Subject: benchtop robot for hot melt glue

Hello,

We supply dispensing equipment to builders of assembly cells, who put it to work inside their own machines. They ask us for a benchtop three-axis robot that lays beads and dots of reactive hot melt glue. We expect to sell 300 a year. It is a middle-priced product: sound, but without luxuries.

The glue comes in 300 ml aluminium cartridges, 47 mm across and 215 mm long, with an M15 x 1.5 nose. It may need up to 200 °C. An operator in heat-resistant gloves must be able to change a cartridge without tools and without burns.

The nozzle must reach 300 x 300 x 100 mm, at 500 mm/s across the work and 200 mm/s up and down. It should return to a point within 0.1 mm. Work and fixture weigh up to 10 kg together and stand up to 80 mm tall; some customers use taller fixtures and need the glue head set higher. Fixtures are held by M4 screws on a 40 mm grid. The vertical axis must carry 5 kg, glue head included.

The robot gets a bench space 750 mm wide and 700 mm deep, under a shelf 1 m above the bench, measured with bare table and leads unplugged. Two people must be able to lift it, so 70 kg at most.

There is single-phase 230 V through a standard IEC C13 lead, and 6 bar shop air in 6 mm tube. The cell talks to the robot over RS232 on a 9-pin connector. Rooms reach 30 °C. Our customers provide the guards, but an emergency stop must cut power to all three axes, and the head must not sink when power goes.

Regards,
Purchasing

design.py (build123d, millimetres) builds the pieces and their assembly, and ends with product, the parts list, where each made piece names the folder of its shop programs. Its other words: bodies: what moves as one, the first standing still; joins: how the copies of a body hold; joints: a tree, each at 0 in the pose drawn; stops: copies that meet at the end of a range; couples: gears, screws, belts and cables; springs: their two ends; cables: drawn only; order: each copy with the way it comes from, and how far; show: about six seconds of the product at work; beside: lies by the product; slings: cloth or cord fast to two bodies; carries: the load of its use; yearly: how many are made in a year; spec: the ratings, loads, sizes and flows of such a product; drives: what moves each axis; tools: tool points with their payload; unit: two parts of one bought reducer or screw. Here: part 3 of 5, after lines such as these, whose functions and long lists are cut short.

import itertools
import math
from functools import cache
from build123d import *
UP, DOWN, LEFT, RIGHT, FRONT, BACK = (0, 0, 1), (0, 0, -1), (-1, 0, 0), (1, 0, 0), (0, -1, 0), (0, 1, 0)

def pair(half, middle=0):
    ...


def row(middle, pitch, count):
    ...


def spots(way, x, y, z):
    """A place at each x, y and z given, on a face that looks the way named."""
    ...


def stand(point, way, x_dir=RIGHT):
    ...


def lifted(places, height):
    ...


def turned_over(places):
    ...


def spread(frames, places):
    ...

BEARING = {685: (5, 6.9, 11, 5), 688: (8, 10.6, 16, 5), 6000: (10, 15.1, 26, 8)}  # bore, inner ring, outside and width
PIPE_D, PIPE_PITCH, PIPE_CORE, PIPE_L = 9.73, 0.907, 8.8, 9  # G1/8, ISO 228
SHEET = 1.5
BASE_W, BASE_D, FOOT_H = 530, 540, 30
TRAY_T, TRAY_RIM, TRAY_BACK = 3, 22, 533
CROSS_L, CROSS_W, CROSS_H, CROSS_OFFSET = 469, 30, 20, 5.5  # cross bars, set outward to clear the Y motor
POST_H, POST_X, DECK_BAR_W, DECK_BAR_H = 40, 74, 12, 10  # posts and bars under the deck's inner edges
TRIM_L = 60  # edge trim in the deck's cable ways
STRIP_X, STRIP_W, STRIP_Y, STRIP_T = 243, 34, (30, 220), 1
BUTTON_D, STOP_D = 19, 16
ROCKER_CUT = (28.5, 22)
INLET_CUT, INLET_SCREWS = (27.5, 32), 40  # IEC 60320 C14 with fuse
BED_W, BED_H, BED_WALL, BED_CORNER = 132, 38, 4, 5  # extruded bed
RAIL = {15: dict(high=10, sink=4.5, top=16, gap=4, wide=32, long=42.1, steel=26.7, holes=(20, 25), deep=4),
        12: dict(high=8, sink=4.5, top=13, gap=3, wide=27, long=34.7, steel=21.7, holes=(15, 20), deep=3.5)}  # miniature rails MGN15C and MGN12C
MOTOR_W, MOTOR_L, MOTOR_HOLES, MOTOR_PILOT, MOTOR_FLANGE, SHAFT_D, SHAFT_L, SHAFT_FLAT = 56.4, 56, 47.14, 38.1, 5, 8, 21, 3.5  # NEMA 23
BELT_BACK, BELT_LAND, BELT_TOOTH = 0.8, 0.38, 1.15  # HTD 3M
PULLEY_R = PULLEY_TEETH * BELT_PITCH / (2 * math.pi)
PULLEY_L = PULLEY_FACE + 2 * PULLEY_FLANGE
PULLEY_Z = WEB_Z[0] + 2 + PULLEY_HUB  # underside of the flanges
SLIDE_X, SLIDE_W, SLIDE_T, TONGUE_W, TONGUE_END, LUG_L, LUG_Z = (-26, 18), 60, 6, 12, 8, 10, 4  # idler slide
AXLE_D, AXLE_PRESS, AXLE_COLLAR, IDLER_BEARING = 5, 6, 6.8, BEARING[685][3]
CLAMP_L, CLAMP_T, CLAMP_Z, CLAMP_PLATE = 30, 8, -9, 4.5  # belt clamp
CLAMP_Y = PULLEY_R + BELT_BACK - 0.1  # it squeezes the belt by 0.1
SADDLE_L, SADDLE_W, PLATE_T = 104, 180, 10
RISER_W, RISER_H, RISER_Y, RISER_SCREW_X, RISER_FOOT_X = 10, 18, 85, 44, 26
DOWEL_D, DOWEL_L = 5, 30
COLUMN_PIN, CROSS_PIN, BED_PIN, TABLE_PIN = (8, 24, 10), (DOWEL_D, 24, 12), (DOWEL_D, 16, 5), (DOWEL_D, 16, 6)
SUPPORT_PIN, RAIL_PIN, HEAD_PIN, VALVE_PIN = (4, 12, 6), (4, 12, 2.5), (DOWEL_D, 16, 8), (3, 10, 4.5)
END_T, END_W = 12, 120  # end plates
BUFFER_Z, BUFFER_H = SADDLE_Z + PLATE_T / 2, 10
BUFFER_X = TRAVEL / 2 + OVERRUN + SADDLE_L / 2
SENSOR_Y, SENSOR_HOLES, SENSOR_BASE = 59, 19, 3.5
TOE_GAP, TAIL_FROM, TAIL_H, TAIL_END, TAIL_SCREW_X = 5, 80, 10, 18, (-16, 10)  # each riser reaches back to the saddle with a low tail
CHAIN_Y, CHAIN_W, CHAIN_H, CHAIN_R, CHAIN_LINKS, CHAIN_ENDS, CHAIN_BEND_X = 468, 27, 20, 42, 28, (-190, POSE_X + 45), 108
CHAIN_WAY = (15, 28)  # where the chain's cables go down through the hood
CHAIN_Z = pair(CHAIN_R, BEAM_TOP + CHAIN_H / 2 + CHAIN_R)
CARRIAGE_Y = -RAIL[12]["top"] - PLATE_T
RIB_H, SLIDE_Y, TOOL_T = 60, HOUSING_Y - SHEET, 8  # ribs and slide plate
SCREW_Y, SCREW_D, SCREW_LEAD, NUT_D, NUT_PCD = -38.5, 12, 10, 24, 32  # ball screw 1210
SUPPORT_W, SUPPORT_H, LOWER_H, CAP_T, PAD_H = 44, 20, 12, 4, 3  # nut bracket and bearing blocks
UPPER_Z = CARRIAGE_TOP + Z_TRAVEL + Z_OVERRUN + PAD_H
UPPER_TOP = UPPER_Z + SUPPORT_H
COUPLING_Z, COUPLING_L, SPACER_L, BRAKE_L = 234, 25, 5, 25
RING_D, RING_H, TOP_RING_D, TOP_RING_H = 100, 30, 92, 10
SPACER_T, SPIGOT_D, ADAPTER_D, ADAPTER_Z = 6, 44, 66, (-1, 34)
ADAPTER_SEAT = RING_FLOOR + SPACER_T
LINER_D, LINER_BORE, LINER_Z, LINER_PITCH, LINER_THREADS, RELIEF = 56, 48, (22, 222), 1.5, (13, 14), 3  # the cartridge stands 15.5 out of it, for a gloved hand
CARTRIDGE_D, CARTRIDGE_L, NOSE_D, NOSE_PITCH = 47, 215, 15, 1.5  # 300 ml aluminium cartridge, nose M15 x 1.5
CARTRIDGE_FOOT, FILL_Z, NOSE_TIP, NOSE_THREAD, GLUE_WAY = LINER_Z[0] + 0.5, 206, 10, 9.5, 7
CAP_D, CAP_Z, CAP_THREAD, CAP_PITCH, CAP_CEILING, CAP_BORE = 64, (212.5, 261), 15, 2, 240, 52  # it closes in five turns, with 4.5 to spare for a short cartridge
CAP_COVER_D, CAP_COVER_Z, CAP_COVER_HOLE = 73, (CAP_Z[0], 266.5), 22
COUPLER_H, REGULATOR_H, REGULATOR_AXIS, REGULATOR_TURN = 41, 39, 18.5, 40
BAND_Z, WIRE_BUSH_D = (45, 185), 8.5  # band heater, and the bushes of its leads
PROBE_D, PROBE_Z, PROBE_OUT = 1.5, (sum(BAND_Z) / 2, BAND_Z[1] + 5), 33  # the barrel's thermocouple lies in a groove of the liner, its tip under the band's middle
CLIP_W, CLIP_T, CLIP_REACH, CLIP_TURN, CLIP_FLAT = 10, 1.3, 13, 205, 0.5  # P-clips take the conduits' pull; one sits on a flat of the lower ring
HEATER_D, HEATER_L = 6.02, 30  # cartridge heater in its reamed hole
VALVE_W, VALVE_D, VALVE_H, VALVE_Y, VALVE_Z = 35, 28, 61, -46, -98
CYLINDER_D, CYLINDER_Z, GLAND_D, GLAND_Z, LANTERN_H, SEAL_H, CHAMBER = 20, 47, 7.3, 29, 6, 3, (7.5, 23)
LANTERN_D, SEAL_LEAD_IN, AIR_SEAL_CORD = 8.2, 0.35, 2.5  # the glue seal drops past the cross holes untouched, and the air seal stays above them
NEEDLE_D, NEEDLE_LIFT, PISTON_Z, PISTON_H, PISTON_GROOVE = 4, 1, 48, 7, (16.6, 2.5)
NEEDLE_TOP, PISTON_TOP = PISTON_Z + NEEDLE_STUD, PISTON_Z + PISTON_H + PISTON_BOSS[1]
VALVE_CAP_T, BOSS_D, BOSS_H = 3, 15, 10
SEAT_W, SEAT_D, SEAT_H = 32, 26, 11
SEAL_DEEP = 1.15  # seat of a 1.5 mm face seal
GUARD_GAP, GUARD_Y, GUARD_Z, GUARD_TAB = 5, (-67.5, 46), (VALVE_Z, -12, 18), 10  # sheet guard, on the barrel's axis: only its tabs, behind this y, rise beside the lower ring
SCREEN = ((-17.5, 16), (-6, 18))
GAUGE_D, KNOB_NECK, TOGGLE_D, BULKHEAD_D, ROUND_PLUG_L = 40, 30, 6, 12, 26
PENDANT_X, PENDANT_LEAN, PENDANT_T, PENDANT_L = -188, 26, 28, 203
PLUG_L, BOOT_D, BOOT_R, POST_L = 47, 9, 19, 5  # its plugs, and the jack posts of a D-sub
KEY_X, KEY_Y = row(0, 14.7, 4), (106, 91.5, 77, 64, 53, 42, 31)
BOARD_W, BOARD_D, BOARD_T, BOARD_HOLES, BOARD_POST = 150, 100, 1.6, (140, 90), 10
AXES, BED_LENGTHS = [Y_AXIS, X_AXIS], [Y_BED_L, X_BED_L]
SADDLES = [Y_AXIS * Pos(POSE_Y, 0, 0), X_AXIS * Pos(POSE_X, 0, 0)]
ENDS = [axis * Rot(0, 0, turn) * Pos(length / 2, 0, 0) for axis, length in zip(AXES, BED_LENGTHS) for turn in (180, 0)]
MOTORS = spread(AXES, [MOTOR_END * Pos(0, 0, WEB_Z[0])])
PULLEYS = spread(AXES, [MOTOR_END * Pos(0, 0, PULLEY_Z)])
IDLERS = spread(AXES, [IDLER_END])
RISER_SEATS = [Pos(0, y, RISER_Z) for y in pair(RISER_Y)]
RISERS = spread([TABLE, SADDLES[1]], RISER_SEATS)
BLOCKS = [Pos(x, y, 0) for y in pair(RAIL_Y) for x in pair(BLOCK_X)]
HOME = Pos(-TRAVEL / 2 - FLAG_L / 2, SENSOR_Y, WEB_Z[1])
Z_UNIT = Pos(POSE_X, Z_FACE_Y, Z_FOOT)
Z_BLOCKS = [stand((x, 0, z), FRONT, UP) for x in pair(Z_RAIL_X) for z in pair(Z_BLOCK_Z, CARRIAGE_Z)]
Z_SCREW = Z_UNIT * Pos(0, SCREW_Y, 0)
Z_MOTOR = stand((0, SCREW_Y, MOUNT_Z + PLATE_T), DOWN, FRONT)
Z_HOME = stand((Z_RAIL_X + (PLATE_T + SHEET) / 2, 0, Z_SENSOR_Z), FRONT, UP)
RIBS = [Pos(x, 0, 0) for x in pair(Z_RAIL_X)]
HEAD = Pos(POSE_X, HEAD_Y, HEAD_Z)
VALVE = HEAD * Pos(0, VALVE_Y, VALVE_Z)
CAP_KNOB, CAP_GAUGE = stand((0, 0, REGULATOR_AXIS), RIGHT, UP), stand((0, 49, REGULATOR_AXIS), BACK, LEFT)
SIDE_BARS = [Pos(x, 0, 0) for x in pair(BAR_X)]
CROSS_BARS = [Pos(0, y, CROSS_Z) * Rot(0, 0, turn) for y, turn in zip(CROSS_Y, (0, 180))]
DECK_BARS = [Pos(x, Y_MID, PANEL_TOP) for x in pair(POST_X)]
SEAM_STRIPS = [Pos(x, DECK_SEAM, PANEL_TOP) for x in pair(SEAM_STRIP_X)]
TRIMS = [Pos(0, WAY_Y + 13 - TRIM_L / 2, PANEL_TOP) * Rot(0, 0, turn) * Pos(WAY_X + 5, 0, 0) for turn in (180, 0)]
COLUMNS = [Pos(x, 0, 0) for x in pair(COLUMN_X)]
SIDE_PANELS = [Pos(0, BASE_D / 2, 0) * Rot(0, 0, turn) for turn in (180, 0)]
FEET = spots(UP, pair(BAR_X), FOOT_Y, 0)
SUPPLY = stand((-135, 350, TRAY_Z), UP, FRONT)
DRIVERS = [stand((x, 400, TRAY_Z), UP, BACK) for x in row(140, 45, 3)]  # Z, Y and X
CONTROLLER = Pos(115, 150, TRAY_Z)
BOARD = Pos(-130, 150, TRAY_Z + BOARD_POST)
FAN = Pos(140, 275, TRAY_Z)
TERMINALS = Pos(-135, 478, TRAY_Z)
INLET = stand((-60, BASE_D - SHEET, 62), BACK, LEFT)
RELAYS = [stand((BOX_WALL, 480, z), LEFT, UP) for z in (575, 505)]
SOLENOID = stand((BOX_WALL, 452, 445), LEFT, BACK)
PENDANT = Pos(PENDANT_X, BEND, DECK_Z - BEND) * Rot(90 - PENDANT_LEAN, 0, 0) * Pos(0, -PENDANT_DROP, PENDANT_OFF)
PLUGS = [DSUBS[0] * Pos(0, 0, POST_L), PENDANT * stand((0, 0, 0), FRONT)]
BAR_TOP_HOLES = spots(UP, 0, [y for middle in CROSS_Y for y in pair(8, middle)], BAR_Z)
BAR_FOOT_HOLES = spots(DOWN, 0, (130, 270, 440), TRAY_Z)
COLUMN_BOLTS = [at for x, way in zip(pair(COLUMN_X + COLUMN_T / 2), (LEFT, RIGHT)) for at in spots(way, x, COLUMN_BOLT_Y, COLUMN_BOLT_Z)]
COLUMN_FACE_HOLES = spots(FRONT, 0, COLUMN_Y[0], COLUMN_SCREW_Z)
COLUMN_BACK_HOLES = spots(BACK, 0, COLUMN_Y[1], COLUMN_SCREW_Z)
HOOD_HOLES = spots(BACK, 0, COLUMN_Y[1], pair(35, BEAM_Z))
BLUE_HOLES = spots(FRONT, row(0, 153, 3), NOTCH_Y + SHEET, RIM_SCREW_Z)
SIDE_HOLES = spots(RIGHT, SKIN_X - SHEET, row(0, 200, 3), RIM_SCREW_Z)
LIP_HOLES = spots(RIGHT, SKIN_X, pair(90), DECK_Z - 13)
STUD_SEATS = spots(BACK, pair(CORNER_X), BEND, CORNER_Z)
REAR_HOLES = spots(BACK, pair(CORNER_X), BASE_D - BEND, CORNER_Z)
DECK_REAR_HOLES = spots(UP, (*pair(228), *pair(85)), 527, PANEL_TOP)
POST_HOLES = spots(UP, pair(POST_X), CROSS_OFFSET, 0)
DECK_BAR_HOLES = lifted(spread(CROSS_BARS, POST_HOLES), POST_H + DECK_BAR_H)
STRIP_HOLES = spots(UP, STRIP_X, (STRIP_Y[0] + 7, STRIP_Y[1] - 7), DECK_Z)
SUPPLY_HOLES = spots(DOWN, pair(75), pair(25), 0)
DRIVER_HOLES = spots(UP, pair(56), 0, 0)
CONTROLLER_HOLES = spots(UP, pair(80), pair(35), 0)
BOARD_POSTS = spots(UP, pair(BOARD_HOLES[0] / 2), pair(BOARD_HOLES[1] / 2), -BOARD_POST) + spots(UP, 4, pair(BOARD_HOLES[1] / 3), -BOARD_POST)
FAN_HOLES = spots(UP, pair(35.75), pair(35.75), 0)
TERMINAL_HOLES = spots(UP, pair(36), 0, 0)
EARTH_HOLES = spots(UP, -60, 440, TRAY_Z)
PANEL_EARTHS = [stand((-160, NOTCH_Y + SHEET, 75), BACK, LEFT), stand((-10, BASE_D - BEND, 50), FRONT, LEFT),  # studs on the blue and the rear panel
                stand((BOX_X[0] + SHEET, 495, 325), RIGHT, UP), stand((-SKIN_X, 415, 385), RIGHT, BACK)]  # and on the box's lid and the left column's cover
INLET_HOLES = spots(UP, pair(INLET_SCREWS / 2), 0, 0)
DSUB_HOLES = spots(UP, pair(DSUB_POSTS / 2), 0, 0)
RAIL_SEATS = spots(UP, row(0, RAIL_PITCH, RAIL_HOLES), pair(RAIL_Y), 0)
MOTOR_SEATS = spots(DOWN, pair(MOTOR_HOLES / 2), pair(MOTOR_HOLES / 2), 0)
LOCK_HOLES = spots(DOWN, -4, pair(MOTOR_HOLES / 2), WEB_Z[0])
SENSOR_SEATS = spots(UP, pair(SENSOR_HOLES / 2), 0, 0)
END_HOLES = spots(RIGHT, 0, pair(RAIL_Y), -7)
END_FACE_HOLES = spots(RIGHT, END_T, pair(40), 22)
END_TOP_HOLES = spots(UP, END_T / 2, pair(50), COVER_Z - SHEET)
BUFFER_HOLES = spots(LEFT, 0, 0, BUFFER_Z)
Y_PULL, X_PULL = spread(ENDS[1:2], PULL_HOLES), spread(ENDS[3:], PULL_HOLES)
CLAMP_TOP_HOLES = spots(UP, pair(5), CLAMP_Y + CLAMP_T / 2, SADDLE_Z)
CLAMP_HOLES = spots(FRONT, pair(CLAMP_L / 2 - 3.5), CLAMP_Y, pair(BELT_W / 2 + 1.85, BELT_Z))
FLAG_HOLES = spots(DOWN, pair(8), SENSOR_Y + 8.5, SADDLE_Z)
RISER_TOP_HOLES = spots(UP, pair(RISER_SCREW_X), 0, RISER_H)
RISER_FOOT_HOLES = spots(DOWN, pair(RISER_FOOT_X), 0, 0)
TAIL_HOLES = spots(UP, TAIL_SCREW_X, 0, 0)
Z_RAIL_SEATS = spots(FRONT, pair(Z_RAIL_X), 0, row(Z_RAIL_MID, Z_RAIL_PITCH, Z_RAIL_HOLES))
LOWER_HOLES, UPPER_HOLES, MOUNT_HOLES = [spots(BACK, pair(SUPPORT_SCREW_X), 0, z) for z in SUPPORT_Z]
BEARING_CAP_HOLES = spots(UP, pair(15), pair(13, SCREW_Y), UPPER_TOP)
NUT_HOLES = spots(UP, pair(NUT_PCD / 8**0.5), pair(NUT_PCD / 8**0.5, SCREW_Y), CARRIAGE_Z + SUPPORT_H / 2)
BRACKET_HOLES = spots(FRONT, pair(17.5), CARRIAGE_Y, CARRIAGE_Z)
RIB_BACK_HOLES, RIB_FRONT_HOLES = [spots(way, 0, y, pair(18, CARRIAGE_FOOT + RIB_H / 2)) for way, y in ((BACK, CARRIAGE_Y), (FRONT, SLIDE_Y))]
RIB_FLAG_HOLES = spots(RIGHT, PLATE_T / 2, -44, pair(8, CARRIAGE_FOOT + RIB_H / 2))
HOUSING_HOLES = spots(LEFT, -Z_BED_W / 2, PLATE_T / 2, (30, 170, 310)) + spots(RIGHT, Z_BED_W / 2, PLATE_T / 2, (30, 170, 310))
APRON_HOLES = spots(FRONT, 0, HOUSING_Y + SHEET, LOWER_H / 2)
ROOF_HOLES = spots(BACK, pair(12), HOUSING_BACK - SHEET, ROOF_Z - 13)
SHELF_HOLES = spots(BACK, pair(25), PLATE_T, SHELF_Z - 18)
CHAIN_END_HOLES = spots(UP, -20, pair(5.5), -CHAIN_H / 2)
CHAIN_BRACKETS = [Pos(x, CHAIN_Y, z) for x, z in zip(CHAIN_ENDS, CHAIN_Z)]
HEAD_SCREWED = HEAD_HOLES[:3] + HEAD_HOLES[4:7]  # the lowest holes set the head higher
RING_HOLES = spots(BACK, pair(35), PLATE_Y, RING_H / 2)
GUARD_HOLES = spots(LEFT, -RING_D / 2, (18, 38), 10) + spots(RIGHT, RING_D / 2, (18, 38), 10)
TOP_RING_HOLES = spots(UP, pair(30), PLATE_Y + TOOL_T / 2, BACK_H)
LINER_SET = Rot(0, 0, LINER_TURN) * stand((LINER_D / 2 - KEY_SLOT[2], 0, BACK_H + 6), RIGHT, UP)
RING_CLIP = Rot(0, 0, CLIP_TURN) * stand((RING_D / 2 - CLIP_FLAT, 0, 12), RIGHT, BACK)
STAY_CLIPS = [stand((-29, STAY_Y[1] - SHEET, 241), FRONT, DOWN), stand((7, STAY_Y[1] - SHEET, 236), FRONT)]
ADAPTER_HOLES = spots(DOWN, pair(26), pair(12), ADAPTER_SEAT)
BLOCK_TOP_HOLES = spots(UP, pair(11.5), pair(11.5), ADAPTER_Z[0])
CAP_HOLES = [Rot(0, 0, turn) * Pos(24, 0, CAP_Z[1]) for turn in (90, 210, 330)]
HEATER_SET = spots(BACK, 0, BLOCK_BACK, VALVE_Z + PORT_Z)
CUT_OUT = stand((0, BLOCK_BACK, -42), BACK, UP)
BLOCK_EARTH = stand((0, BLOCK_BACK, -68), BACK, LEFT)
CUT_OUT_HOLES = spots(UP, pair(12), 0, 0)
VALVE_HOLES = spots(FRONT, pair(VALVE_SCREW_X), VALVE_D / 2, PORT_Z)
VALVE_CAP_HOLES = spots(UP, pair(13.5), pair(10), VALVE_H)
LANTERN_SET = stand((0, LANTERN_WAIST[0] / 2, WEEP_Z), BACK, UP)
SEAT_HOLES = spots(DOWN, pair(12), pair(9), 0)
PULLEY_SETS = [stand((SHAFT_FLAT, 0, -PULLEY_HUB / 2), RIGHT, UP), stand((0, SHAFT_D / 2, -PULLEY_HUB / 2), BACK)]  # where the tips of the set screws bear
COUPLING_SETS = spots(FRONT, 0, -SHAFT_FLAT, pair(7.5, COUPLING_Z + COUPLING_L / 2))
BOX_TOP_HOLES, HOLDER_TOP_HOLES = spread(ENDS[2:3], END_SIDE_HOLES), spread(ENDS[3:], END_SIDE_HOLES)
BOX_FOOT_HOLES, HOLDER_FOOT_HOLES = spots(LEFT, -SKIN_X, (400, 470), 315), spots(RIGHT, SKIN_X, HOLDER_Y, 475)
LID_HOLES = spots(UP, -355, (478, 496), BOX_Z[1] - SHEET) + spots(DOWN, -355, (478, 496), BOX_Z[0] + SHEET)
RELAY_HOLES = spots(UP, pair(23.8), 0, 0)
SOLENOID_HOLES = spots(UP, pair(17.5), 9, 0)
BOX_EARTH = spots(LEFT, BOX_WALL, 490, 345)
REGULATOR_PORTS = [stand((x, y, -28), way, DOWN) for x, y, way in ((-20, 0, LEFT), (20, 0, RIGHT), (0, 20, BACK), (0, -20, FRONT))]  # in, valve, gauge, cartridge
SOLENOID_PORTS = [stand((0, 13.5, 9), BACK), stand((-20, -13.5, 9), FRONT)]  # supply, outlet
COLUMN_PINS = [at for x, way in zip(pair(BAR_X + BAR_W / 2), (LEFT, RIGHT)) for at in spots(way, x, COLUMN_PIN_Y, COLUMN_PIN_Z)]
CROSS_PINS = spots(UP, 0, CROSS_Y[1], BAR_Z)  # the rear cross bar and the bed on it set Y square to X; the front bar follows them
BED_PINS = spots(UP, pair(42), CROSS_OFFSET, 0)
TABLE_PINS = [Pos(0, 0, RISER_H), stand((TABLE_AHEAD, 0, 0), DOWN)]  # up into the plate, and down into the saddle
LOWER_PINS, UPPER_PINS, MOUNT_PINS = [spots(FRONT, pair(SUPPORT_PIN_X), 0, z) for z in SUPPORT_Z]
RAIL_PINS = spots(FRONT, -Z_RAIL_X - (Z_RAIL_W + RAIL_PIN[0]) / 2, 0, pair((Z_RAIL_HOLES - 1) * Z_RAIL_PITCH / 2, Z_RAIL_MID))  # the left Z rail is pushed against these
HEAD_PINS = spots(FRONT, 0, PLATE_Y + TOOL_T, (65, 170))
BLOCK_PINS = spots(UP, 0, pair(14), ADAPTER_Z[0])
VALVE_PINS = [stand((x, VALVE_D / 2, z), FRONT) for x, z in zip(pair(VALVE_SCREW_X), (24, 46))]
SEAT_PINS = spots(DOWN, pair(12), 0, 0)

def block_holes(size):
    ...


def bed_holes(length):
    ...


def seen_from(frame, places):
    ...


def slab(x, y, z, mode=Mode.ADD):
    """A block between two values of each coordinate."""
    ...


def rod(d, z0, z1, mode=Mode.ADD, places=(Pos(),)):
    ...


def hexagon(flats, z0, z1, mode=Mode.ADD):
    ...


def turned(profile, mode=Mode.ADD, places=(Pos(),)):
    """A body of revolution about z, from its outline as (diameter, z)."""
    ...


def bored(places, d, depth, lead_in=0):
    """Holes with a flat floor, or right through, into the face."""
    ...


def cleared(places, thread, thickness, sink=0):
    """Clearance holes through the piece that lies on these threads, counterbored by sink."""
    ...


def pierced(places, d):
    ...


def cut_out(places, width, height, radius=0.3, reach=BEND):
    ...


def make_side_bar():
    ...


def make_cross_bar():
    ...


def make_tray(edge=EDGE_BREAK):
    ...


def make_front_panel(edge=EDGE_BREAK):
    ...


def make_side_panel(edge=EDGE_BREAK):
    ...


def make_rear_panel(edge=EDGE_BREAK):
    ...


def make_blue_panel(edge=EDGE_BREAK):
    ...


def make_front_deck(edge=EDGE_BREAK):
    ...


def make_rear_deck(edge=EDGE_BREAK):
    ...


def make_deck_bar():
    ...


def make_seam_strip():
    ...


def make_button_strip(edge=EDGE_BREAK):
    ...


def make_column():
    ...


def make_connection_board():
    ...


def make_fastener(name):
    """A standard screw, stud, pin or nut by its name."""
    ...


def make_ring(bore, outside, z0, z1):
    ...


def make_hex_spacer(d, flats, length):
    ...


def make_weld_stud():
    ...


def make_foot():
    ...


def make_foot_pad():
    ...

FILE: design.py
def make_coupling():
    middle = COUPLING_Z + COUPLING_L / 2
    with BuildPart() as coupling:
        rod(20, COUPLING_Z, COUPLING_Z + COUPLING_L)
        rod(SHAFT_D, COUPLING_Z, COUPLING_Z + COUPLING_L, Mode.SUBTRACT)
        rod(4, -1, 7, Mode.SUBTRACT, COUPLING_SETS)
        for z, side in zip(row(middle, 2, 4), itertools.cycle((-10, 10))):
            slab((side, -side / 2), pair(10), pair(0.3, z), Mode.SUBTRACT)
    return coupling.part


@cache
def make_home_sensor():
    with BuildPart() as sensor:
        slab(pair(13), pair(6.5), (0, SENSOR_BASE))
        slab(pair(5), pair(6.5), (0, 17))
        slab(pair(5), pair(2.5), (SENSOR_BASE + 2, 17), Mode.SUBTRACT)
        cleared(SENSOR_SEATS, 3, SENSOR_BASE)
    return sensor.part


def chain_point(along):
    """A point of the drag chain's pitch line, so far from its fixed end."""
    lower, bend = CHAIN_BEND_X - CHAIN_ENDS[0], math.pi * CHAIN_R
    turn = min(max(along - lower, 0), bend) / CHAIN_R
    return Vector(CHAIN_ENDS[0] + min(along, lower) + CHAIN_R * math.sin(turn) - max(along - lower - bend, 0), CHAIN_Y, CHAIN_Z[0] + CHAIN_R * (1 - math.cos(turn)))


def make_drag_chain():
    pitch = (2 * CHAIN_BEND_X - sum(CHAIN_ENDS) + math.pi * CHAIN_R) / CHAIN_LINKS
    pins = [chain_point(k * pitch) for k in range(CHAIN_LINKS + 1)]
    side, edge = CHAIN_W / 2, CHAIN_H / 2
    with BuildPart() as link:
        slab((0, pitch - 3), pair(edge - 0.3), pair(side - 1))
        rod(CHAIN_H - 0.2, -side + 1.5, side - 1.5, places=[Pos(pitch, 0, 0)])
        rod(CHAIN_H - 1, -side, side)
        slab((-edge, pitch + edge), pair(edge), pair(side - 3), Mode.SUBTRACT)
        for y in ((-edge + 0.3, -edge + 2), (edge - 2, edge - 0.3)):  # cross bars
            slab(pair(4, pitch / 2), y, pair(side - 2))
        bored([Pos(0, 0, side), stand((0, 0, -side), DOWN)], 6, 0.8)
    with BuildPart() as chain:
        with Locations(*[stand(a, FRONT, b - a) for a, b in zip(pins, pins[1:])]):
            add(link.part)
    return chain.part


@cache
def make_chain_bracket():
    side, floor = CHAIN_W / 2, -CHAIN_H / 2
    with BuildPart() as bracket:
        slab((-28, -11), pair(side + 2), (floor, floor + 2))
        for y in ((-side - 2, -side), (side, side + 2)):
            slab((-28, 4), y, (floor, floor + CHAIN_H - 2))
        cleared(CHAIN_END_HOLES, 3, 2)
    return bracket.part


# ================================================================ bought: electrics in the base
def make_power_supply():
    with BuildPart() as supply:
        slab(pair(107.5), pair(57.5), (0, 30))
        slab((92, 107.5), pair(56), (18, 30), Mode.SUBTRACT)  # terminal strip
        bored(spots(UP, 100, row(0, 9.5, 9), 18), 7, 2)
        bored([Pos(-55, 0, 30)], 58, 1)
        bored(SUPPLY_HOLES, 4, 4)
    return supply.part


@cache
def make_driver():
    with BuildPart() as driver:
        slab(pair(59), pair(17), (0, 3))
        slab(pair(51), pair(17), (0, 66))
        for x in ((-46, -16), (-2, 46)):  # plugs for step and direction, and for supply and motor
            slab(x, pair(5), (66, 75.5))
        for y in (-15, -11):
            slab(pair(51), (y, y + 2), (8, 66), Mode.SUBTRACT)
        cleared(DRIVER_HOLES, 4, 3)
    return driver.part


def make_motion_controller():
    with BuildPart() as controller:
        slab(pair(86), pair(47.5), (0, 2))
        slab(pair(75), pair(47.5), (0, 28))
        for y in pair(40):
            slab(pair(65), pair(5, y), (28, 34))
        cleared(CONTROLLER_HOLES, 4, 2)
    return controller.part


def make_fan():
    with BuildPart() as fan:
        slab(pair(40), pair(40), (0, 25))
        fillet(fan.edges().filter_by(Axis.Z), 4)
        rod(76, 0, 25, Mode.SUBTRACT)
        rod(32, 2, 25)
        slab(pair(39), pair(2), (22, 25))
        slab(pair(2), pair(39), (22, 25))
        with Locations(*[Rot(0, 0, 360 * k / 7) * Pos(25, 0, 12) * Rot(40, 0, 0) for k in range(7)]):
            Box(22, 18, 1.2)
        cleared(FAN_HOLES, 4, 25)
    return fan.part


def make_terminal_block():
    with BuildPart() as block:
        slab(pair(41), pair(11), (0, 4))
        slab(pair(31), pair(11), (0, 18))
        bored(spots(UP, row(0, 10, 6), pair(5), 18), 6, 3)
        cleared(TERMINAL_HOLES, 3, 4)
    return block.part


@cache
def make_ring_terminal():
    with BuildPart() as terminal:
        rod(8, 0, 0.8)
        slab((0, 10), pair(2), (0, 0.8))
        rod(4.4, 8, 16, places=[stand((0, 0, 2.2), RIGHT, UP)])
        rod(4.3, 0, 0.8, Mode.SUBTRACT)
    return terminal.part


def make_mains_inlet():
    width, height = INLET_CUT
    with BuildPart() as inlet:
        with BuildSketch():
            RectangleRounded(width + 3, height + 3, 2)
            SlotOverall(INLET_SCREWS + 9, 12)
        extrude(amount=3)
        with BuildSketch():
            RectangleRounded(width - 0.4, height - 0.4, 1.5)
        extrude(amount=-24)
        slab(pair(12), (-3, 13), (-14, 3), Mode.SUBTRACT)
        slab(pair(11), (-14, -6), (2.5, 3), Mode.SUBTRACT)  # fuse drawer
        for x, y in ((-7, 3), (7, 3), (0, 7)):
            slab(pair(1, x), pair(2, y), (-14, 0))
        cleared(INLET_HOLES, 3, 3)
    return inlet.part


@cache
def make_rocker_housing():
    width, height = ROCKER_CUT
    with BuildPart() as housing:
        slab(pair(15.5), pair(12.5), (0, 2.2))
        fillet(housing.edges().filter_by(Axis.Z), 1)
        slab(pair(width / 2 - 0.15), pair(height / 2 - 0.15), (-17, 0))
        with BuildSketch(Plane.XZ):  # snap wedges
            Polygon((width / 2 - 0.2, -SHEET), (width / 2 + 0.5, -SHEET), (width / 2 - 0.2, -11), align=None)
            mirror(about=Plane.YZ)
        extrude(amount=5, both=True)
        slab(pair(10.5), pair(9), (-3, 2.2), Mode.SUBTRACT)
        for x, y in itertools.product(pair(5), pair(5.5)):
            slab(pair(0.4, x), pair(3.15, y), (-26, -17))
    return housing.part


@cache
def make_rocker():
    with BuildPart() as rocker:
        with BuildSketch(Plane.XZ):
            Polygon((-10.3, -3), (10.3, -3), (10.3, 6), (0, 3), (-10.3, 2.6), align=None)
        extrude(amount=8.8, both=True)
    return rocker.part


@cache
def make_button_body():
    with BuildPart() as body:
        turned([(0, -34), (16, -34), (16, -16), (BUTTON_D, -16), (BUTTON_D, 0), (22, 0), (22, 1), (19.5, 2), (14.7, 2), (14.7, -3), (0, -3)])
    return body.part


@cache
def make_button():
    with BuildPart() as button:
        rod(14.5, -3, 3.5)
        chamfer(button.edges().sort_by(Axis.Z)[-1], 0.6)
    return button.part


def make_stop_body():
    with BuildPart() as body:
        turned([(0, -28), (15, -28), (15, -10), (STOP_D, -10), (STOP_D, 0), (24, 0), (24, 8), (22, 9), (0, 9)])
    return body.part


def make_stop_head():
    with BuildPart() as head:
        turned([(0, 9), (18, 9), (18, 13), (30, 13), (30, 21), (27, 24), (14, 25), (0, 25)])
        rod(3, 14, 25, Mode.SUBTRACT, PolarLocations(15.6, 12).locations)
    return head.part


def d_shell(grow, z0, z1, mode=Mode.ADD):
    with BuildSketch(Plane.XY.offset(z0)) as outline:
        Trapezoid(16.4 + 2 * grow, 7.9 + 2 * grow, 80)
        fillet(outline.vertices(), 2)
    extrude(outline.sketch, z1 - z0, mode=mode)


@cache
def make_dsub_socket():
    with BuildPart() as socket:
        slab(pair(15.4), pair(6.25), (-SHEET - 1, -SHEET))
        slab(pair(9.5), pair(5.3), (-SHEET - 8, -SHEET))
        d_shell(0, -SHEET, POST_L)
        rod(5.5, -SHEET - 5, -SHEET, places=DSUB_HOLES)
        bored(lifted(DSUB_HOLES, -SHEET), 3, 5)
        bored(spots(UP, row(0, 2.77, 5), -1.42, POST_L) + spots(UP, row(0, 2.77, 4), 1.42, POST_L), 1.1, 4)
    return socket.part


@cache
def make_jack_post():
    with BuildPart() as post:
        hexagon(4.7, 0, POST_L)
        rod(3, -6, 0)
        bored([Pos(0, 0, POST_L)], 3, 4)
    return post.part


def plug_hood():
    """A moulded D-sub 9 plug with its two thumb screws, from its mating face."""
    with BuildSketch(Plane.XZ) as outline:
        Polygon((-16.5, 0), (16.5, 0), (16.5, 11), (9, 13), (9, 21), (5.5, 26), (-5.5, 26), (-9, 21), (-9, 13), (-16.5, 11), align=None)
    hood = extrude(outline.sketch, 8, both=True)
    fillet(hood.edges().filter_by(Axis.Y), 1.5)
    turned([(0, 5), (4.5, 5), (4.5, 18), (6.5, 19), (6.5, 34), (5.5, 35), (0, 35)], places=DSUB_HOLES)


def make_base_plug():
    with BuildPart() as plug:
        plug_hood()
        rod(3, -3.5, 0, places=DSUB_HOLES)
        rod(BOOT_D - 1.5, 25, PLUG_L)
        for z in row(35, 4, 5):
            rod(BOOT_D + 0.5, z - 1.2, z + 1.2)
    return plug.part


def make_pendant_plug():
    with BuildPart() as plug:
        plug_hood()
        rod(3, -3.5, 0, places=DSUB_HOLES)
        rod(BOOT_D, 25, PLUG_L - BOOT_R)
        with BuildSketch(Plane.XY.offset(PLUG_L - BOOT_R)):
            Circle(BOOT_D / 2)
        revolve(axis=Axis((BOOT_R, 0, PLUG_L - BOOT_R), BACK), revolution_arc=90)
    return plug.part


# ================================================================ bought: teach pendant
def pendant_outline(inset=0):
    with BuildSketch() as outline:
        with BuildLine():
            ThreePointArc((0, 0), (19, 0.7), (38.5, 3))
            Polyline((38.5, 3), (41.5, 92), (56, 124), (56.5, PENDANT_L - 4))
            ThreePointArc((56.5, PENDANT_L - 4), (28, PENDANT_L - 1), (0, PENDANT_L))
            Line((0, PENDANT_L), (0, 0))
        make_face()
        corners = outline.vertices().filter_by(lambda v: v.X > 1).sort_by(Axis.Y)
        fillet(corners[1:3], 30)
        fillet([corners[0], corners[3]], 8)
        mirror(about=Plane.YZ)
        if inset:
            offset(amount=-inset)
    return outline.sketch


def make_pendant_front():
    face = PENDANT_T / 2
    with BuildPart() as shell:
        extrude(Pos(0, 0, -4) * pendant_outline(), face + 4)
        fillet(shell.faces().sort_by(Axis.Z)[-1].edges(), 5)
        cut_out([Pos(0, 161.5, face)], 66, 51, 1, 2)
        cut_out([Pos(0, 76.5, face)], 63, 105, 4, 1)
        bored(seen_from(PENDANT, spread(PLUGS[1:], DSUB_HOLES)), 3, 5)
    return shell.part


def make_pendant_back():
    with BuildPart() as shell:
        extrude(Pos(0, 0, -4) * pendant_outline(2), 4 - PENDANT_T / 2)
        fillet(shell.faces().sort_by(Axis.Z)[0].edges(), 4)
        with BuildSketch(Plane.XY.offset(-5)) as hanger:
            with Locations((0, PENDANT_L + 6)):
                Trapezoid(70, 28, 80)
                fillet(hanger.vertices().group_by(Axis.Y)[-1], 9)
                RectangleRounded(48, 15, 5, mode=Mode.SUBTRACT)
            with Locations((0, PENDANT_L + 7)):  # the notch that it hangs by
                Circle(9.5, mode=Mode.SUBTRACT)
        extrude(amount=-7)
    return shell.part


def make_pendant_screen():
    with BuildPart() as screen:
        with BuildSketch(Plane.XY.offset(PENDANT_T / 2 - 2)):
            with Locations((0, 161.5)):
                RectangleRounded(66, 51, 1)
        extrude(amount=1)
    return screen.part


def make_pendant_keys(kind):
    pad = [(x, y, 12.5, 12 if y > 70 else 9.3) for y in KEY_Y for x in KEY_X]
    keys = {"number": [(-21, 119.5, 14, 12), (0, 119.5, 20, 12), (21, 119.5, 14, 12)] + [key for key in pad[12:] if key[0] < KEY_X[3]],
            "function": [key for key in pad[3::4] if key != pad[11]], "run": [pad[5], pad[11]],
            "jog": [key for key in pad[:12] if key[0] < KEY_X[3] and key != pad[5]]}
    with BuildPart() as caps:
        with BuildSketch(Plane.XY.offset(PENDANT_T / 2 - 1)):
            for x, y, width, height in keys[kind]:
                with Locations((x, y)):
                    RectangleRounded(width, height, 2)
        extrude(amount=2)
    return caps.part


# ================================================================ bought: side box
@cache
def make_control_case():
    with BuildPart() as case:
        slab(pair(24), pair(24), (0, 11))
        chamfer(case.faces().sort_by(Axis.Z)[-1].edges(), 1.5)
        slab(pair(22.2), pair(22.2), (-84, 0))
        slab(*SCREEN, (10, 11), Mode.SUBTRACT)
        bored(spots(DOWN, pair(15), row(0, 6.2, 6), -84), 5, 2)
    return case.part


@cache
def make_control_screen():
    with BuildPart() as screen:
        slab(*SCREEN, (10, 10.6))
    return screen.part


@cache
def make_control_keys():
    with BuildPart() as keys:
        with BuildSketch(Plane.XY.offset(11)):
            with Locations(*[(x, -15.5) for x in row(0, 10, 4)]):
                RectangleRounded(8, 7, 2)
        extrude(amount=0.8)
    return keys.part


@cache
def make_control_lamps():
    with BuildPart() as lamps:
        rod(2, 11, 11.3, places=spots(UP, 18.8, row(6.5, 6, 4), 0) + spots(UP, row(-2, 6.5, 4), -9, 0))
    return lamps.part


@cache
def make_control_clamp():
    with BuildPart() as clamp:
        slab(pair(24.5), pair(26), (-SHEET - 12, -SHEET))
        slab(pair(22.2), pair(22.2), (-SHEET - 12, -SHEET), Mode.SUBTRACT)
    return clamp.part


def make_toggle():
    with BuildPart() as toggle:
        slab(pair(4), pair(6.5), (-SHEET - 14, -SHEET))
        rod(TOGGLE_D, -SHEET, 7)
        turned([(0, 0), (2.4, 0), (3.4, 12), (2.4, 13), (0, 13)], places=[Pos(0, 0, 5)])
    return toggle.part


def make_gauge_case():
    with BuildPart() as case:
        turned([(0, -40), (11, -40), (11, -24), (GAUGE_D - 1, -24), (GAUGE_D - 1, -9), (GAUGE_D, -9), (GAUGE_D, 0), (44, 0), (44, 3.5), (41, 6), (36, 6), (36, 2), (0, 2)])
    return case.part


@cache
def make_gauge_dial():
    with BuildPart() as dial:
        rod(36, 2, 3)
    return dial.part


@cache
def make_gauge_marks():
    with BuildPart() as marks:
        with BuildSketch(Plane.XY.offset(3)):
            with PolarLocations(15, 11, -45, 270, endpoint=True):
                Rectangle(3.5, 0.6)
            with PolarLocations(16, 10, -31.5, 243, endpoint=True):
                Rectangle(1.5, 0.4)
            Circle(2)
            with Locations(*[(x, -10.5) for x in pair(3.3)]):  # the dial's two screws
                Circle(1.3)
            with PolarLocations(4, 1, 220):
                Rectangle(18, 1)
        extrude(amount=0.4)
    return marks.part


def elbow(places, d=11, height=13, reach=17):
    """Push-in elbows for 6 mm tube, each on its port with the tube leaving along x."""
    with BuildPart() as fitting:
        hexagon(d + 1, 0, 4)
        rod(d - 1, 0, height)
        rod(d, -d / 2, reach, places=[stand((0, 0, height), RIGHT, UP)])
    with Locations(*places):
        add(fitting.part)


def make_regulator():
    with BuildPart() as regulator:
        slab(pair(20), pair(20), (-SHEET - 45, -SHEET))
        chamfer(regulator.edges().filter_by(Axis.Z), 6)
        rod(KNOB_NECK, -SHEET, 9)
        elbow(REGULATOR_PORTS, height=10)
    return regulator.part


def fluted_knob(d, z0, z1):
    turned([(0, z0), (d, z0), (d, z1 - 2), (d - 4, z1), (0, z1)])
    rod(3.5, z0 + 5, z1, Mode.SUBTRACT, PolarLocations(d / 2 + 0.8, 12).locations)


def make_regulator_knob():
    with BuildPart() as knob:
        fluted_knob(28, 9, 35)
    return knob.part


@cache
def make_relay():
    with BuildPart() as relay:
        slab(pair(30), pair(22.5), (0, 23))
        cut_out(spots(UP, pair(28), 0, 13), 20, 12, 5, 10)
        bored(spots(UP, pair(22), pair(14), 23), 8, 3)
        cleared(RELAY_HOLES, 4, 3)
    return relay.part


def make_solenoid_valve():
    with BuildPart() as valve:
        slab((-30, 25), pair(13.5), (0, 18))
        slab((-68, -30), pair(11), (0, 22))
        rod(12, 0, 16, places=SOLENOID_PORTS)
        cleared(SOLENOID_HOLES, 3, 18)
    return valve.part


@cache
def make_round_socket(d):
    with BuildPart() as socket:
        turned([(0, -14), (d - 4, -14), (d - 4, -8), (d, -8), (d, 0), (d + 3, 0), (d + 3, 1.5), (d, 1.5), (d, 7), (0, 7)])
    return socket.part


@cache
def make_round_plug(d):
    with BuildPart() as plug:
        turned([(d, 2), (d + 2.5, 2), (d + 2.5, 10), (d - 1, 10), (d - 1, 20), (d - 2.5, ROUND_PLUG_L), (0, ROUND_PLUG_L), (0, 7.5), (d, 7.5)])
        slab(pair(d / 2 + 2), pair(3), (ROUND_PLUG_L - 6, ROUND_PLUG_L))
    return plug.part


@cache
def make_bulkhead():
    with BuildPart() as union:
        rod(BULKHEAD_D, -16, 8)
        hexagon(14, 0, 4)
        rod(4, -16, 8, Mode.SUBTRACT)
    return union.part


def make_grommet():
    with BuildPart() as grommet:
        turned([(15, 2), (26, 2), (26, 0), (20, 0), (20, -2 * SHEET), (26, -2 * SHEET), (26, -2 * SHEET - 2), (15, -2 * SHEET - 2)])
    return grommet.part


def make_chain_grommet():
    with BuildPart() as grommet:
        for grow, top in ((2, SHEET), (0, 0), (2, -SHEET)):
            with BuildSketch(Plane.XY.offset(top)):
                RectangleRounded(CHAIN_WAY[0] + 2 * grow, CHAIN_WAY[1] + 2 * grow, 6 + grow)
            extrude(amount=-SHEET)
        cut_out([Pos()], CHAIN_WAY[0] - 4, CHAIN_WAY[1] - 4, 4, 3 * SHEET)
    return grommet.part


@cache
def make_edge_trim():
    with BuildPart() as trim:
        slab((-1, 3.5), pair(TRIM_L / 2), (-1, SHEET + 1))
        fillet(trim.edges().filter_by(Axis.Y).group_by(Axis.X)[0], 0.9)
        slab((0, 4), pair(TRIM_L), (0, SHEET), Mode.SUBTRACT)
    return trim.part


# ================================================================ bought: head
def make_cartridge():
    foot, wall, tip = CARTRIDGE_FOOT, 0.6, NOSE_TIP
    with BuildPart() as cartridge:
        turned([(9, tip), (13, tip), (13, tip + 3), (NOSE_D, tip + 3), (NOSE_D, foot), (CARTRIDGE_D, foot), (CARTRIDGE_D, foot + CARTRIDGE_L),
                (CARTRIDGE_D - 2 * wall, foot + CARTRIDGE_L), (CARTRIDGE_D - 2 * wall, foot + 1.5), (9, foot + 1.5)])
    return cartridge.part


def make_plunger():
    d, foot = CARTRIDGE_D - 1.2, FILL_Z
    with BuildPart() as plunger:
        turned([(0, foot), (d, foot), (d, foot + 20), (d - 1.2, foot + 20), (d - 1.2, foot + 1), (0, foot + 1)])
    return plunger.part


def make_hot_melt():
    with BuildPart() as glue:
        rod(CARTRIDGE_D - 1.2, CARTRIDGE_FOOT + 1.5, FILL_Z)
    return glue.part


def make_band_heater():
    with BuildPart() as heater:
        rod(LINER_D + 6, *BAND_Z)
        slab(pair(5), (-37, -LINER_D / 2), BAND_Z)  # clamping bars
        slab(pair(12), (LINER_D / 2 - 3, 36), (BAND_Z[1] - 35, BAND_Z[1]))  # cover of the terminals and the cut-out
        rod(LINER_D, *BAND_Z, Mode.SUBTRACT)
    return heater.part


def make_cleaning_plug():
    with BuildPart() as plug:
        turned([(0, -8), (6.6, -8), (8, -7.3), (8, -1.5), (6.4, -1.5), (6.4, 0), (12, 0), (12, 2.5), (11, 3), (0, 3)])
        hexagon(4, -1, 3, Mode.SUBTRACT)
    return plug.part


def make_cartridge_heater():
    with BuildPart() as heater:
        rod(6, -HEATER_L - 2, -2)
        rod(5, -2, 3)
    return heater.part


def make_barrel_thermocouple():
    (tip, outlet), x = PROBE_Z, (PROBE_D - LINER_D) / 2
    with BuildPart() as probe:
        rod(PROBE_D, tip, outlet + 0.2, places=[Pos(x, 0, 0)])
        rod(PROBE_D - 0.1, -x, PROBE_OUT, places=[stand((0, 0, outlet), LEFT, UP)])
        rod(4, -2, 5, places=[stand((-PROBE_OUT, 0, outlet), FRONT)])  # where the sheath meets the lead
    return probe.part


def make_thermocouple():
    with BuildPart() as probe:
        rod(4, -6, 0)
        hexagon(7, 0, 4)
        rod(3, 0, 10, places=[stand((0, 0, 2.3), RIGHT, UP)])
    return probe.part


def make_cut_out_switch():
    with BuildPart() as switch:
        with BuildSketch():
            SlotOverall(31, 7.5)
        extrude(amount=0.8)
        rod(16, 0, 11)
        cleared(CUT_OUT_HOLES, 3, 0.8)
    return switch.part


def make_valve_elbow():
    outlet = stand((0, 0, 11), RIGHT, UP)
    with BuildPart() as nut:
        hexagon(10, 9, 17)
        turned([(0, 17), (10, 17), (7.5, 20), (0, 20)])
    with BuildPart() as fitting:
        rod(5, -4.5, 0)
        hexagon(9, 0, 5.5)
        slab((-5.5, 7), pair(5.5), (5.5, 16.5))
        rod(8, 7, 9, places=[outlet])
        add(outlet * nut.part)
        rod(2.5, -4.5, 11, Mode.SUBTRACT)
        rod(4, -1.5, 20, Mode.SUBTRACT, [outlet])
    return fitting.part


def clip_loop(d):
    """The middle of a P-clip's loop, with z along the conduit."""
    return stand((CLIP_REACH, 0, d / 2 + CLIP_T), BACK)


@cache
def make_clip(d):
    with BuildPart() as clip:
        slab((-CLIP_W / 2, CLIP_REACH), pair(CLIP_W / 2), (0, 2 * CLIP_T))
        rod(d + 2 * CLIP_T, -CLIP_W / 2, CLIP_W / 2, places=[clip_loop(d)])
        rod(d, -CLIP_W / 2, CLIP_W / 2, Mode.SUBTRACT, [clip_loop(d)])
        pierced([Pos()], 4.3)
    return clip.part


def make_coupler():
    with BuildPart() as coupler:
        turned([(0, -7), (PIPE_D, -7), (PIPE_D, 0), (12, 0), (12, 15), (15.5, 15), (15.5, 27), (13, 28), (13, COUPLER_H), (PIPE_D, COUPLER_H), (PIPE_D, COUPLER_H + 7), (0, COUPLER_H + 7)])
        hexagon(14, 0, 9)
        hexagon(14, COUPLER_H - 9, COUPLER_H)
        rod(5, -7, COUPLER_H + 7, Mode.SUBTRACT)
    return coupler.part


def make_cap_regulator():
    with BuildPart() as regulator:
        slab((-16, 12), pair(15), (0, REGULATOR_H))
        chamfer(regulator.edges().filter_by(Axis.Z), 4)
        turned([(0, -22), (28, -22), (35, -16), (35, 20), (KNOB_NECK, 20), (KNOB_NECK, 27), (0, 27)], places=[CAP_KNOB])
        turned([(0, -36), (14, -36), (14, -22), (20, -22), (20, -18), (38, -16), (41, -12), (41, 6), (36, 6), (36, 2), (0, 2)], places=[CAP_GAUGE])
        bored([stand((0, 0, 0), DOWN), Pos(0, 0, REGULATOR_H)], PIPE_D, 8)
        rod(5, 0, REGULATOR_H, Mode.SUBTRACT)
        bored([stand((0, -17.5, REGULATOR_AXIS), FRONT)], PIPE_D, 4)  # the spare gauge port
    return regulator.part


def make_cap_knob():
    with BuildPart() as knob:
        fluted_knob(27, 32, 54)
        rod(24, 27, 32)
    return knob.part


def make_port_plug():
    with BuildPart() as plug:
        rod(PIPE_D, -4, 0.5)
        hexagon(5, -2.5, 0.5, Mode.SUBTRACT)
    return plug.part


def make_air_elbow():
    with BuildPart() as fitting:
        rod(PIPE_D, -7, 0)
        elbow([Pos()], 12, 19, 19)
        rod(4, -7, 19, Mode.SUBTRACT)
        rod(6, -1, 19, Mode.SUBTRACT, [stand((0, 0, 19), RIGHT, UP)])
    return fitting.part


# ================================================================ where the fasteners go: standard, and the place of each head
def behind(places, thickness=SHEET):
    """The same holes, seen from the sheet's other face."""
    return turned_over(lifted(places, -thickness))


def dowels(pin, places):
    d, length, out = pin
    return f"ISO2338 {d}x{length}", lifted(places, out - length)


SENSORS = spread(AXES, [HOME]) + [Z_UNIT * Z_HOME]
RELAY_STUDS, SOLENOID_STUDS = spread(RELAYS, RELAY_HOLES), spread([SOLENOID], SOLENOID_HOLES)
FASTENERS = {
    "Cross bar screw": ("ISO4762 M6x30", lifted(spread(SIDE_BARS, BAR_TOP_HOLES), CROSS_H)),
    "Column bolt": ("ISO4762 M8x30", COLUMN_BOLTS),
    "Tray screw": ("ISO4762 M5x12", lifted(spread(SIDE_BARS, BAR_FOOT_HOLES), TRAY_T)),
    "Foot nut": ("ISO4032 M10", turned_over(lifted(FEET, FOOT_H))),
    "Supply screw": ("ISO7045 M4x6", lifted(spread([SUPPLY], SUPPLY_HOLES), TRAY_T)),
    "Unit screw": ("ISO7045 M4x6", lifted(spread(DRIVERS, DRIVER_HOLES), 3) + lifted(spread([CONTROLLER], CONTROLLER_HOLES), 2)),
    "Earth screw": ("ISO7045 M4x6", lifted(EARTH_HOLES, 0.8)),
    "Fan screw": ("ISO4762 M4x30", lifted(spread([FAN], FAN_HOLES), 25)),
    "Terminal screw": ("ISO4762 M3x8", lifted(spread([TERMINALS], TERMINAL_HOLES), 4)),
    "Board screw": ("ISO7380 M3x6", lifted(spread([BOARD], BOARD_POSTS), BOARD_POST + BOARD_T)),
    "Blue panel screw": ("ISO7045 M4x8", lifted(BLUE_HOLES, SHEET)),
    "Panel nut": ("ISO4032 M4", lifted(STUD_SEATS, SHEET)),
    "Earth nut": ("ISO4032 M4", lifted(PANEL_EARTHS, 1.8)),
    "Corner clinch nut": ("CLINCH M4", behind(REAR_HOLES)),
    "Deck clinch nut": ("CLINCH M4", behind(DECK_REAR_HOLES)),
    "Cover clinch nut": ("CLINCH M4", turned_over(BOX_FOOT_HOLES + HOLDER_FOOT_HOLES)),
    "Lip clinch nut": ("CLINCH M4", behind(spread(SIDE_PANELS, LIP_HOLES))),
    "Inlet clinch nut": ("CLINCH M3", behind(spread([INLET], INLET_HOLES))),
    "Strip clinch nut": ("CLINCH M3", behind(STRIP_HOLES)),
    "Chain clinch nut": ("CLINCH M3", behind(spread(CHAIN_BRACKETS, CHAIN_END_HOLES))),
    "Roof clinch nut": ("CLINCH M3", behind(spread([Z_UNIT], ROOF_HOLES))),
    "Lid clinch nut": ("CLINCH M3", behind(LID_HOLES)),
    "Side panel screw": ("ISO7045 M4x8", lifted(spread(SIDE_PANELS, SIDE_HOLES), SHEET)),
    "Rear panel screw": ("ISO7045 M4x8", lifted(REAR_HOLES, SHEET)),
    "Inlet screw": ("ISO7380 M3x6", lifted(spread([INLET], INLET_HOLES), 3)),
    "Deck screw": ("ISO7045 M4x8", lifted(DECK_REAR_HOLES + spread(SIDE_PANELS, LIP_HOLES), SHEET)),
    "Deck bar screw": ("ISO7045 M4x20", lifted(DECK_BAR_HOLES, SHEET)),
    "Strip screw": ("ISO7380 M3x6", lifted(STRIP_HOLES, STRIP_T)),
    "Rail screw": ("ISO4762 M3x12", lifted(spread(AXES, RAIL_SEATS), RAIL[15]["high"] - RAIL[15]["sink"])),
    "Motor screw": ("ISO4762 M4x12", lifted(spread([*MOTORS, Z_UNIT * Z_MOTOR], MOTOR_SEATS), MOTOR_FLANGE)),
    "Pulley set screw": ("ISO4026 M3x4", lifted(spread(PULLEYS, PULLEY_SETS), 4)),
    "Idler lock screw": ("ISO4762 M4x12", lifted(spread(IDLERS, LOCK_HOLES), SLIDE_T)),
    "Y pull screw": ("ISO4762 M4x40", lifted(Y_PULL, -5)),
    "X pull screw": ("ISO4762 M4x55", lifted(X_PULL, -5)),
    "Clamp screw": ("ISO4762 M3x12", lifted(spread(SADDLES, CLAMP_HOLES), CLAMP_Y - PULLEY_R + BELT_LAND + CLAMP_PLATE)),
    "Sensor screw": ("ISO4762 M3x10", lifted(spread(SENSORS, SENSOR_SEATS), SENSOR_BASE)),
    "End plate screw": ("ISO4762 M5x16", lifted(spread(ENDS, END_HOLES), END_T - 5.5)),
    "Bed bolt": ("ISO4762 M6x16", [axis * at for axis, length in zip(AXES, BED_LENGTHS) for at in lifted(bed_holes(length), BED_WALL)]),
    "Block screw": ("ISO4762 M3x10", lifted(spread(SADDLES, spread(BLOCKS, block_holes(15))), PLATE_T - 3.5)),
    "Belt block screw": ("ISO4762 M4x12", lifted(spread(SADDLES, CLAMP_TOP_HOLES), PLATE_T - 4.5)),
    "Flag screw": ("ISO7380 M3x6", lifted(spread(SADDLES, FLAG_HOLES) + spread([Z_UNIT * RIBS[1]], RIB_FLAG_HOLES), SHEET)),
    "Dowel": ("ISO2338 5x30", lifted(RISERS[2:], (RISER_H - DOWEL_L) / 2)),
    "Column dowel": dowels(COLUMN_PIN, COLUMN_PINS),
    "Cross bar dowel": dowels(CROSS_PIN, spread(SIDE_BARS, CROSS_PINS)),
    "Bed dowel": dowels(BED_PIN, spread(CROSS_BARS[1:], BED_PINS)),

    "Table dowel": dowels(TABLE_PIN, spread(RISERS[:2], TABLE_PINS)),
    "Support dowel": dowels(SUPPORT_PIN, spread([Z_UNIT], LOWER_PINS + UPPER_PINS + MOUNT_PINS)),
    "Rail dowel": dowels(RAIL_PIN, spread([Z_UNIT], RAIL_PINS)),
    "Head dowel": dowels(HEAD_PIN, spread([HEAD], HEAD_PINS)),
    "Block dowel": dowels(VALVE_PIN, spread([HEAD], BLOCK_PINS) + spread([VALVE], VALVE_PINS)),
    "Seat dowel": dowels(VALVE_PIN, spread([VALVE], SEAT_PINS)),
    "Table screw": ("ISO4762 M4x20", lifted(spread(SADDLES[:1], spread(RISER_SEATS, TAIL_HOLES)), TAIL_H)),
    "Riser screw": ("ISO4762 M4x16", lifted(spread(SADDLES[1:], spread(RISER_SEATS, RISER_FOOT_HOLES)), PLATE_T - 4.5)),
    "Plate screw": ("ISO4762 M5x16", lifted(spread(RISERS, RISER_TOP_HOLES), PLATE_T - 5.5)),
    "Y cover screw": ("ISO7045 M4x8", lifted(spread(ENDS[:2], END_FACE_HOLES), SHEET)),
    "Column cover screw": ("ISO7045 M4x8", lifted(spread(COLUMNS, COLUMN_FACE_HOLES + COLUMN_BACK_HOLES) + HOLDER_TOP_HOLES[1:], SHEET)),
    "Beam cover screw": ("ISO7045 M4x8", lifted(spread(ENDS[2:], END_TOP_HOLES), SHEET)),
    "Hood screw": ("ISO7045 M4x8", lifted(spread(COLUMNS, HOOD_HOLES), SHEET)),
    "Holder screw": ("ISO7045 M4x10", lifted(HOLDER_TOP_HOLES[:1] + HOLDER_FOOT_HOLES, 2 * SHEET)),
    "Chain screw": ("ISO7380 M3x6", lifted(spread(CHAIN_BRACKETS, CHAIN_END_HOLES), 2)),
    "Z rail screw": ("ISO4762 M3x10", lifted(spread([Z_UNIT], Z_RAIL_SEATS), RAIL[12]["high"] - RAIL[12]["sink"])),
    "Z block screw": ("ISO4762 M3x10", lifted(spread([Z_UNIT], spread(Z_BLOCKS, block_holes(12))), PLATE_T - 3)),
    "Mount screw": ("ISO4762 M4x16", lifted(spread([Z_UNIT], MOUNT_HOLES), PLATE_T - 4.5)),
    "Bearing block screw": ("ISO4762 M4x16", lifted(spread([Z_UNIT], LOWER_HOLES + UPPER_HOLES), PLATE_T - 4.5)),
    "Bearing cap screw": ("ISO4762 M3x10", lifted(spread([Z_UNIT], BEARING_CAP_HOLES), CAP_T)),
    "Coupling set screw": ("ISO4026 M4x6", lifted(spread([Z_SCREW], COUPLING_SETS), 6)),
    "Ball nut screw": ("ISO4762 M4x20", lifted(spread([Z_UNIT], NUT_HOLES), PLATE_T)),
    "Bracket screw": ("ISO4762 M4x40", lifted(spread([Z_UNIT], BRACKET_HOLES), 2 * (CARRIAGE_Y - SCREW_Y))),
    "Rib screw": ("ISO4762 M5x12", lifted(spread([Z_UNIT], spread(RIBS, RIB_BACK_HOLES)), PLATE_T - 5.5)),
    "Slide plate screw": ("ISO4762 M5x12", lifted(spread([Z_UNIT], spread(RIBS, RIB_FRONT_HOLES)), TOOL_T - 5.2)),
    "Chain box screw": ("ISO7045 M4x8", lifted(spread([Z_UNIT], SHELF_HOLES), SHEET)),
    "Z cover screw": ("ISO7380 M3x6", lifted(spread([Z_UNIT], HOUSING_HOLES + APRON_HOLES + ROOF_HOLES), SHEET)),
    "Head screw": ("ISO4762 M4x10", lifted(spread([HEAD], HEAD_SCREWED), TOOL_T - 4)),
    "Lower ring screw": ("ISO4762 M5x16", lifted(spread([HEAD], RING_HOLES), TOOL_T - 5.2)),
    "Upper ring screw": ("ISO4762 M4x20", lifted(spread([HEAD], TOP_RING_HOLES), TOP_RING_H + SHEET)),
    "Liner set screw": ("ISO4026 M4x20", lifted([HEAD * LINER_SET], 20)),
    "Ring clip screw": ("ISO7045 M4x10", lifted([HEAD * RING_CLIP], 2 * CLIP_T)),
    "Clip screw": ("ISO7045 M4x6", lifted(spread([HEAD], STAY_CLIPS), 2 * CLIP_T)),
    "Clip clinch nut": ("CLINCH M4", behind(spread([HEAD], STAY_CLIPS))),
    "Adapter screw": ("ISO4762 M4x16", lifted(spread([HEAD], ADAPTER_HOLES), ADAPTER_SEAT)),
    "Heater block screw": ("ISO4762 M4x25", lifted(spread([HEAD], BLOCK_TOP_HOLES), LINER_Z[0] - ADAPTER_Z[0] - 5)),
    "Cap cover screw": ("ISO10642 M4x12", lifted(spread([HEAD], CAP_HOLES), CAP_COVER_Z[1] - CAP_Z[1])),
    "Heater set screw": ("ISO4026 M4x4", spread([HEAD], HEATER_SET)),
    "Cut-out screw": ("ISO7380 M3x6", lifted(spread([HEAD * CUT_OUT], CUT_OUT_HOLES), 0.8)),
    "Block earth screw": ("ISO7045 M4x8", lifted([HEAD * BLOCK_EARTH], 0.8)),
    "Valve screw": ("ISO4762 M4x35", lifted(spread([VALVE], VALVE_HOLES), VALVE_D - 4.5)),
    "Valve cap screw": ("ISO4762 M3x8", lifted(spread([VALVE], VALVE_CAP_HOLES), VALVE_CAP_T)),
    "Seat screw": ("ISO4762 M3x16", lifted(spread([VALVE], SEAT_HOLES), SEAT_H)),
    "Lantern set screw": ("ISO4026 M3x10", lifted([VALVE * LANTERN_SET], 10)),
    "Stroke screw": ("ISO4026 M4x16", lifted([VALVE], PISTON_TOP + NEEDLE_LIFT + 16)),
    "Stroke nut": ("ISO4035 M4", lifted([VALVE], VALVE_H + BOSS_H)),
    "Guard screw": ("ISO7045 M4x12", lifted(spread([HEAD], GUARD_HOLES), GUARD_GAP + SHEET)),
    "Box screw": ("ISO7045 M4x10", lifted(BOX_TOP_HOLES + BOX_FOOT_HOLES, 2 * SHEET)),
    "Box stud": ("STUD M4x10", lifted(RELAY_STUDS + BOX_EARTH, -SHEET)),
    "Box nut": ("ISO4032 M4", lifted(RELAY_STUDS, 3) + lifted(BOX_EARTH, 0.8)),
    "Solenoid stud": ("STUD M3x25", lifted(SOLENOID_STUDS, -SHEET)),
    "Solenoid nut": ("ISO4032 M3", lifted(SOLENOID_STUDS, 18)),
    "Lid screw": ("ISO7380 M3x6", lifted(LID_HOLES, SHEET)),
}
BUFFER_POSTS = [length / 2 - BUFFER_X - BUFFER_H for length in BED_LENGTHS]
BUFFER_SEATS = spread(ENDS, BUFFER_HOLES)
IDLER_BEARINGS = spread(IDLERS, [Pos(0, 0, PULLEY_Z), Pos(0, 0, PULLEY_Z + PULLEY_L - IDLER_BEARING)])
FIXED_BEARINGS = [Z_SCREW * Pos(0, 0, UPPER_TOP - k * BEARING[6000][3]) for k in (2, 1)]
FLOATING_BEARING = Z_SCREW * Pos(0, 0, LOWER_H - BEARING[688][3])
STOP_PADS = [Z_UNIT * stand((0, CARRIAGE_Y + PLATE_T / 2, z), way) for z, way in ((LOWER_H, DOWN), (UPPER_Z, UP))]
LANTERN = VALVE * Pos(0, 0, GLAND_Z + SEAL_H)
NEEDLE_SEALS = [LANTERN * Pos(0, 0, -SEAL_H / 2 - 0.2), LANTERN * Pos(0, 0, LANTERN_H + AIR_SEAL_CORD / 2 + 0.1)]  # glue, air
FACE_SEALS = [HEAD * Pos(0, 0, ADAPTER_Z[0] - SEAL_DEEP / 2), VALVE * Pos(0, 0, -SEAL_DEEP / 2)]
EARTH_TAGS = [stand(EARTH_HOLES[0].position, UP, BACK), stand(BOX_EARTH[0].position, LEFT, FRONT), *lifted(PANEL_EARTHS, 1), HEAD * BLOCK_EARTH]
NUT_SEAT = -SHEET - STRIP_T


def fitted(name):
    standard, places = FASTENERS[name]
    return [at * make_fastener(standard) for at in places]


if __name__ == "__main__":
    assembly = Compound(children=[
        *[at * make_side_bar() for at in SIDE_BARS],  # Side bar
        *[at * make_cross_bar() for at in CROSS_BARS],  # Cross bar
        *[at * make_column() for at in COLUMNS],  # Column
        Pos() * make_tray(),  # Tray-1
        Pos() * make_front_panel(),  # Front panel-1
        *[at * make_weld_stud() for at in STUD_SEATS + PANEL_EARTHS],  # Weld stud
        *[at * make_side_panel() for at in SIDE_PANELS],  # Side panel
        Pos() * make_rear_panel(),  # Rear panel-1
        Pos() * make_blue_panel(),  # Blue panel-1
        Pos() * make_front_deck(),  # Front deck-1
        Pos() * make_rear_deck(),  # Rear deck-1
        *[at * make_deck_bar() for at in DECK_BARS],  # Deck bar
        *[at * make_seam_strip() for at in SEAM_STRIPS],  # Seam strip
        *[at * make_edge_trim() for at in TRIMS],  # Edge trim
        Pos() * make_button_strip(),  # Button strip-1
        *[at * make_foot() for at in FEET],  # Foot
        *[at * make_foot_pad() for at in FEET],  # Foot pad
        *[at * make_hex_spacer(4, 7, POST_H) for at in spread(CROSS_BARS, POST_HOLES)],  # Deck post
        SUPPLY * make_power_supply(),  # Power supply-1
        *[at * make_driver() for at in DRIVERS],  # Stepper driver
        CONTROLLER * make_motion_controller(),  # Motion controller-1
        BOARD * make_connection_board(),  # Connection board-1
        *[at * make_hex_spacer(3, 5.5, BOARD_POST) for at in spread([BOARD], BOARD_POSTS)],  # Board post
        FAN * make_fan(),  # Fan-1
        TERMINALS * make_terminal_block(),  # Terminal block-1
        *[at * make_ring_terminal() for at in EARTH_TAGS],  # Earth terminal
        *[at * make_ring(5.3, 10, 0, 1) for at in PANEL_EARTHS],  # Contact washer
        INLET * make_mains_inlet(),  # Mains inlet-1
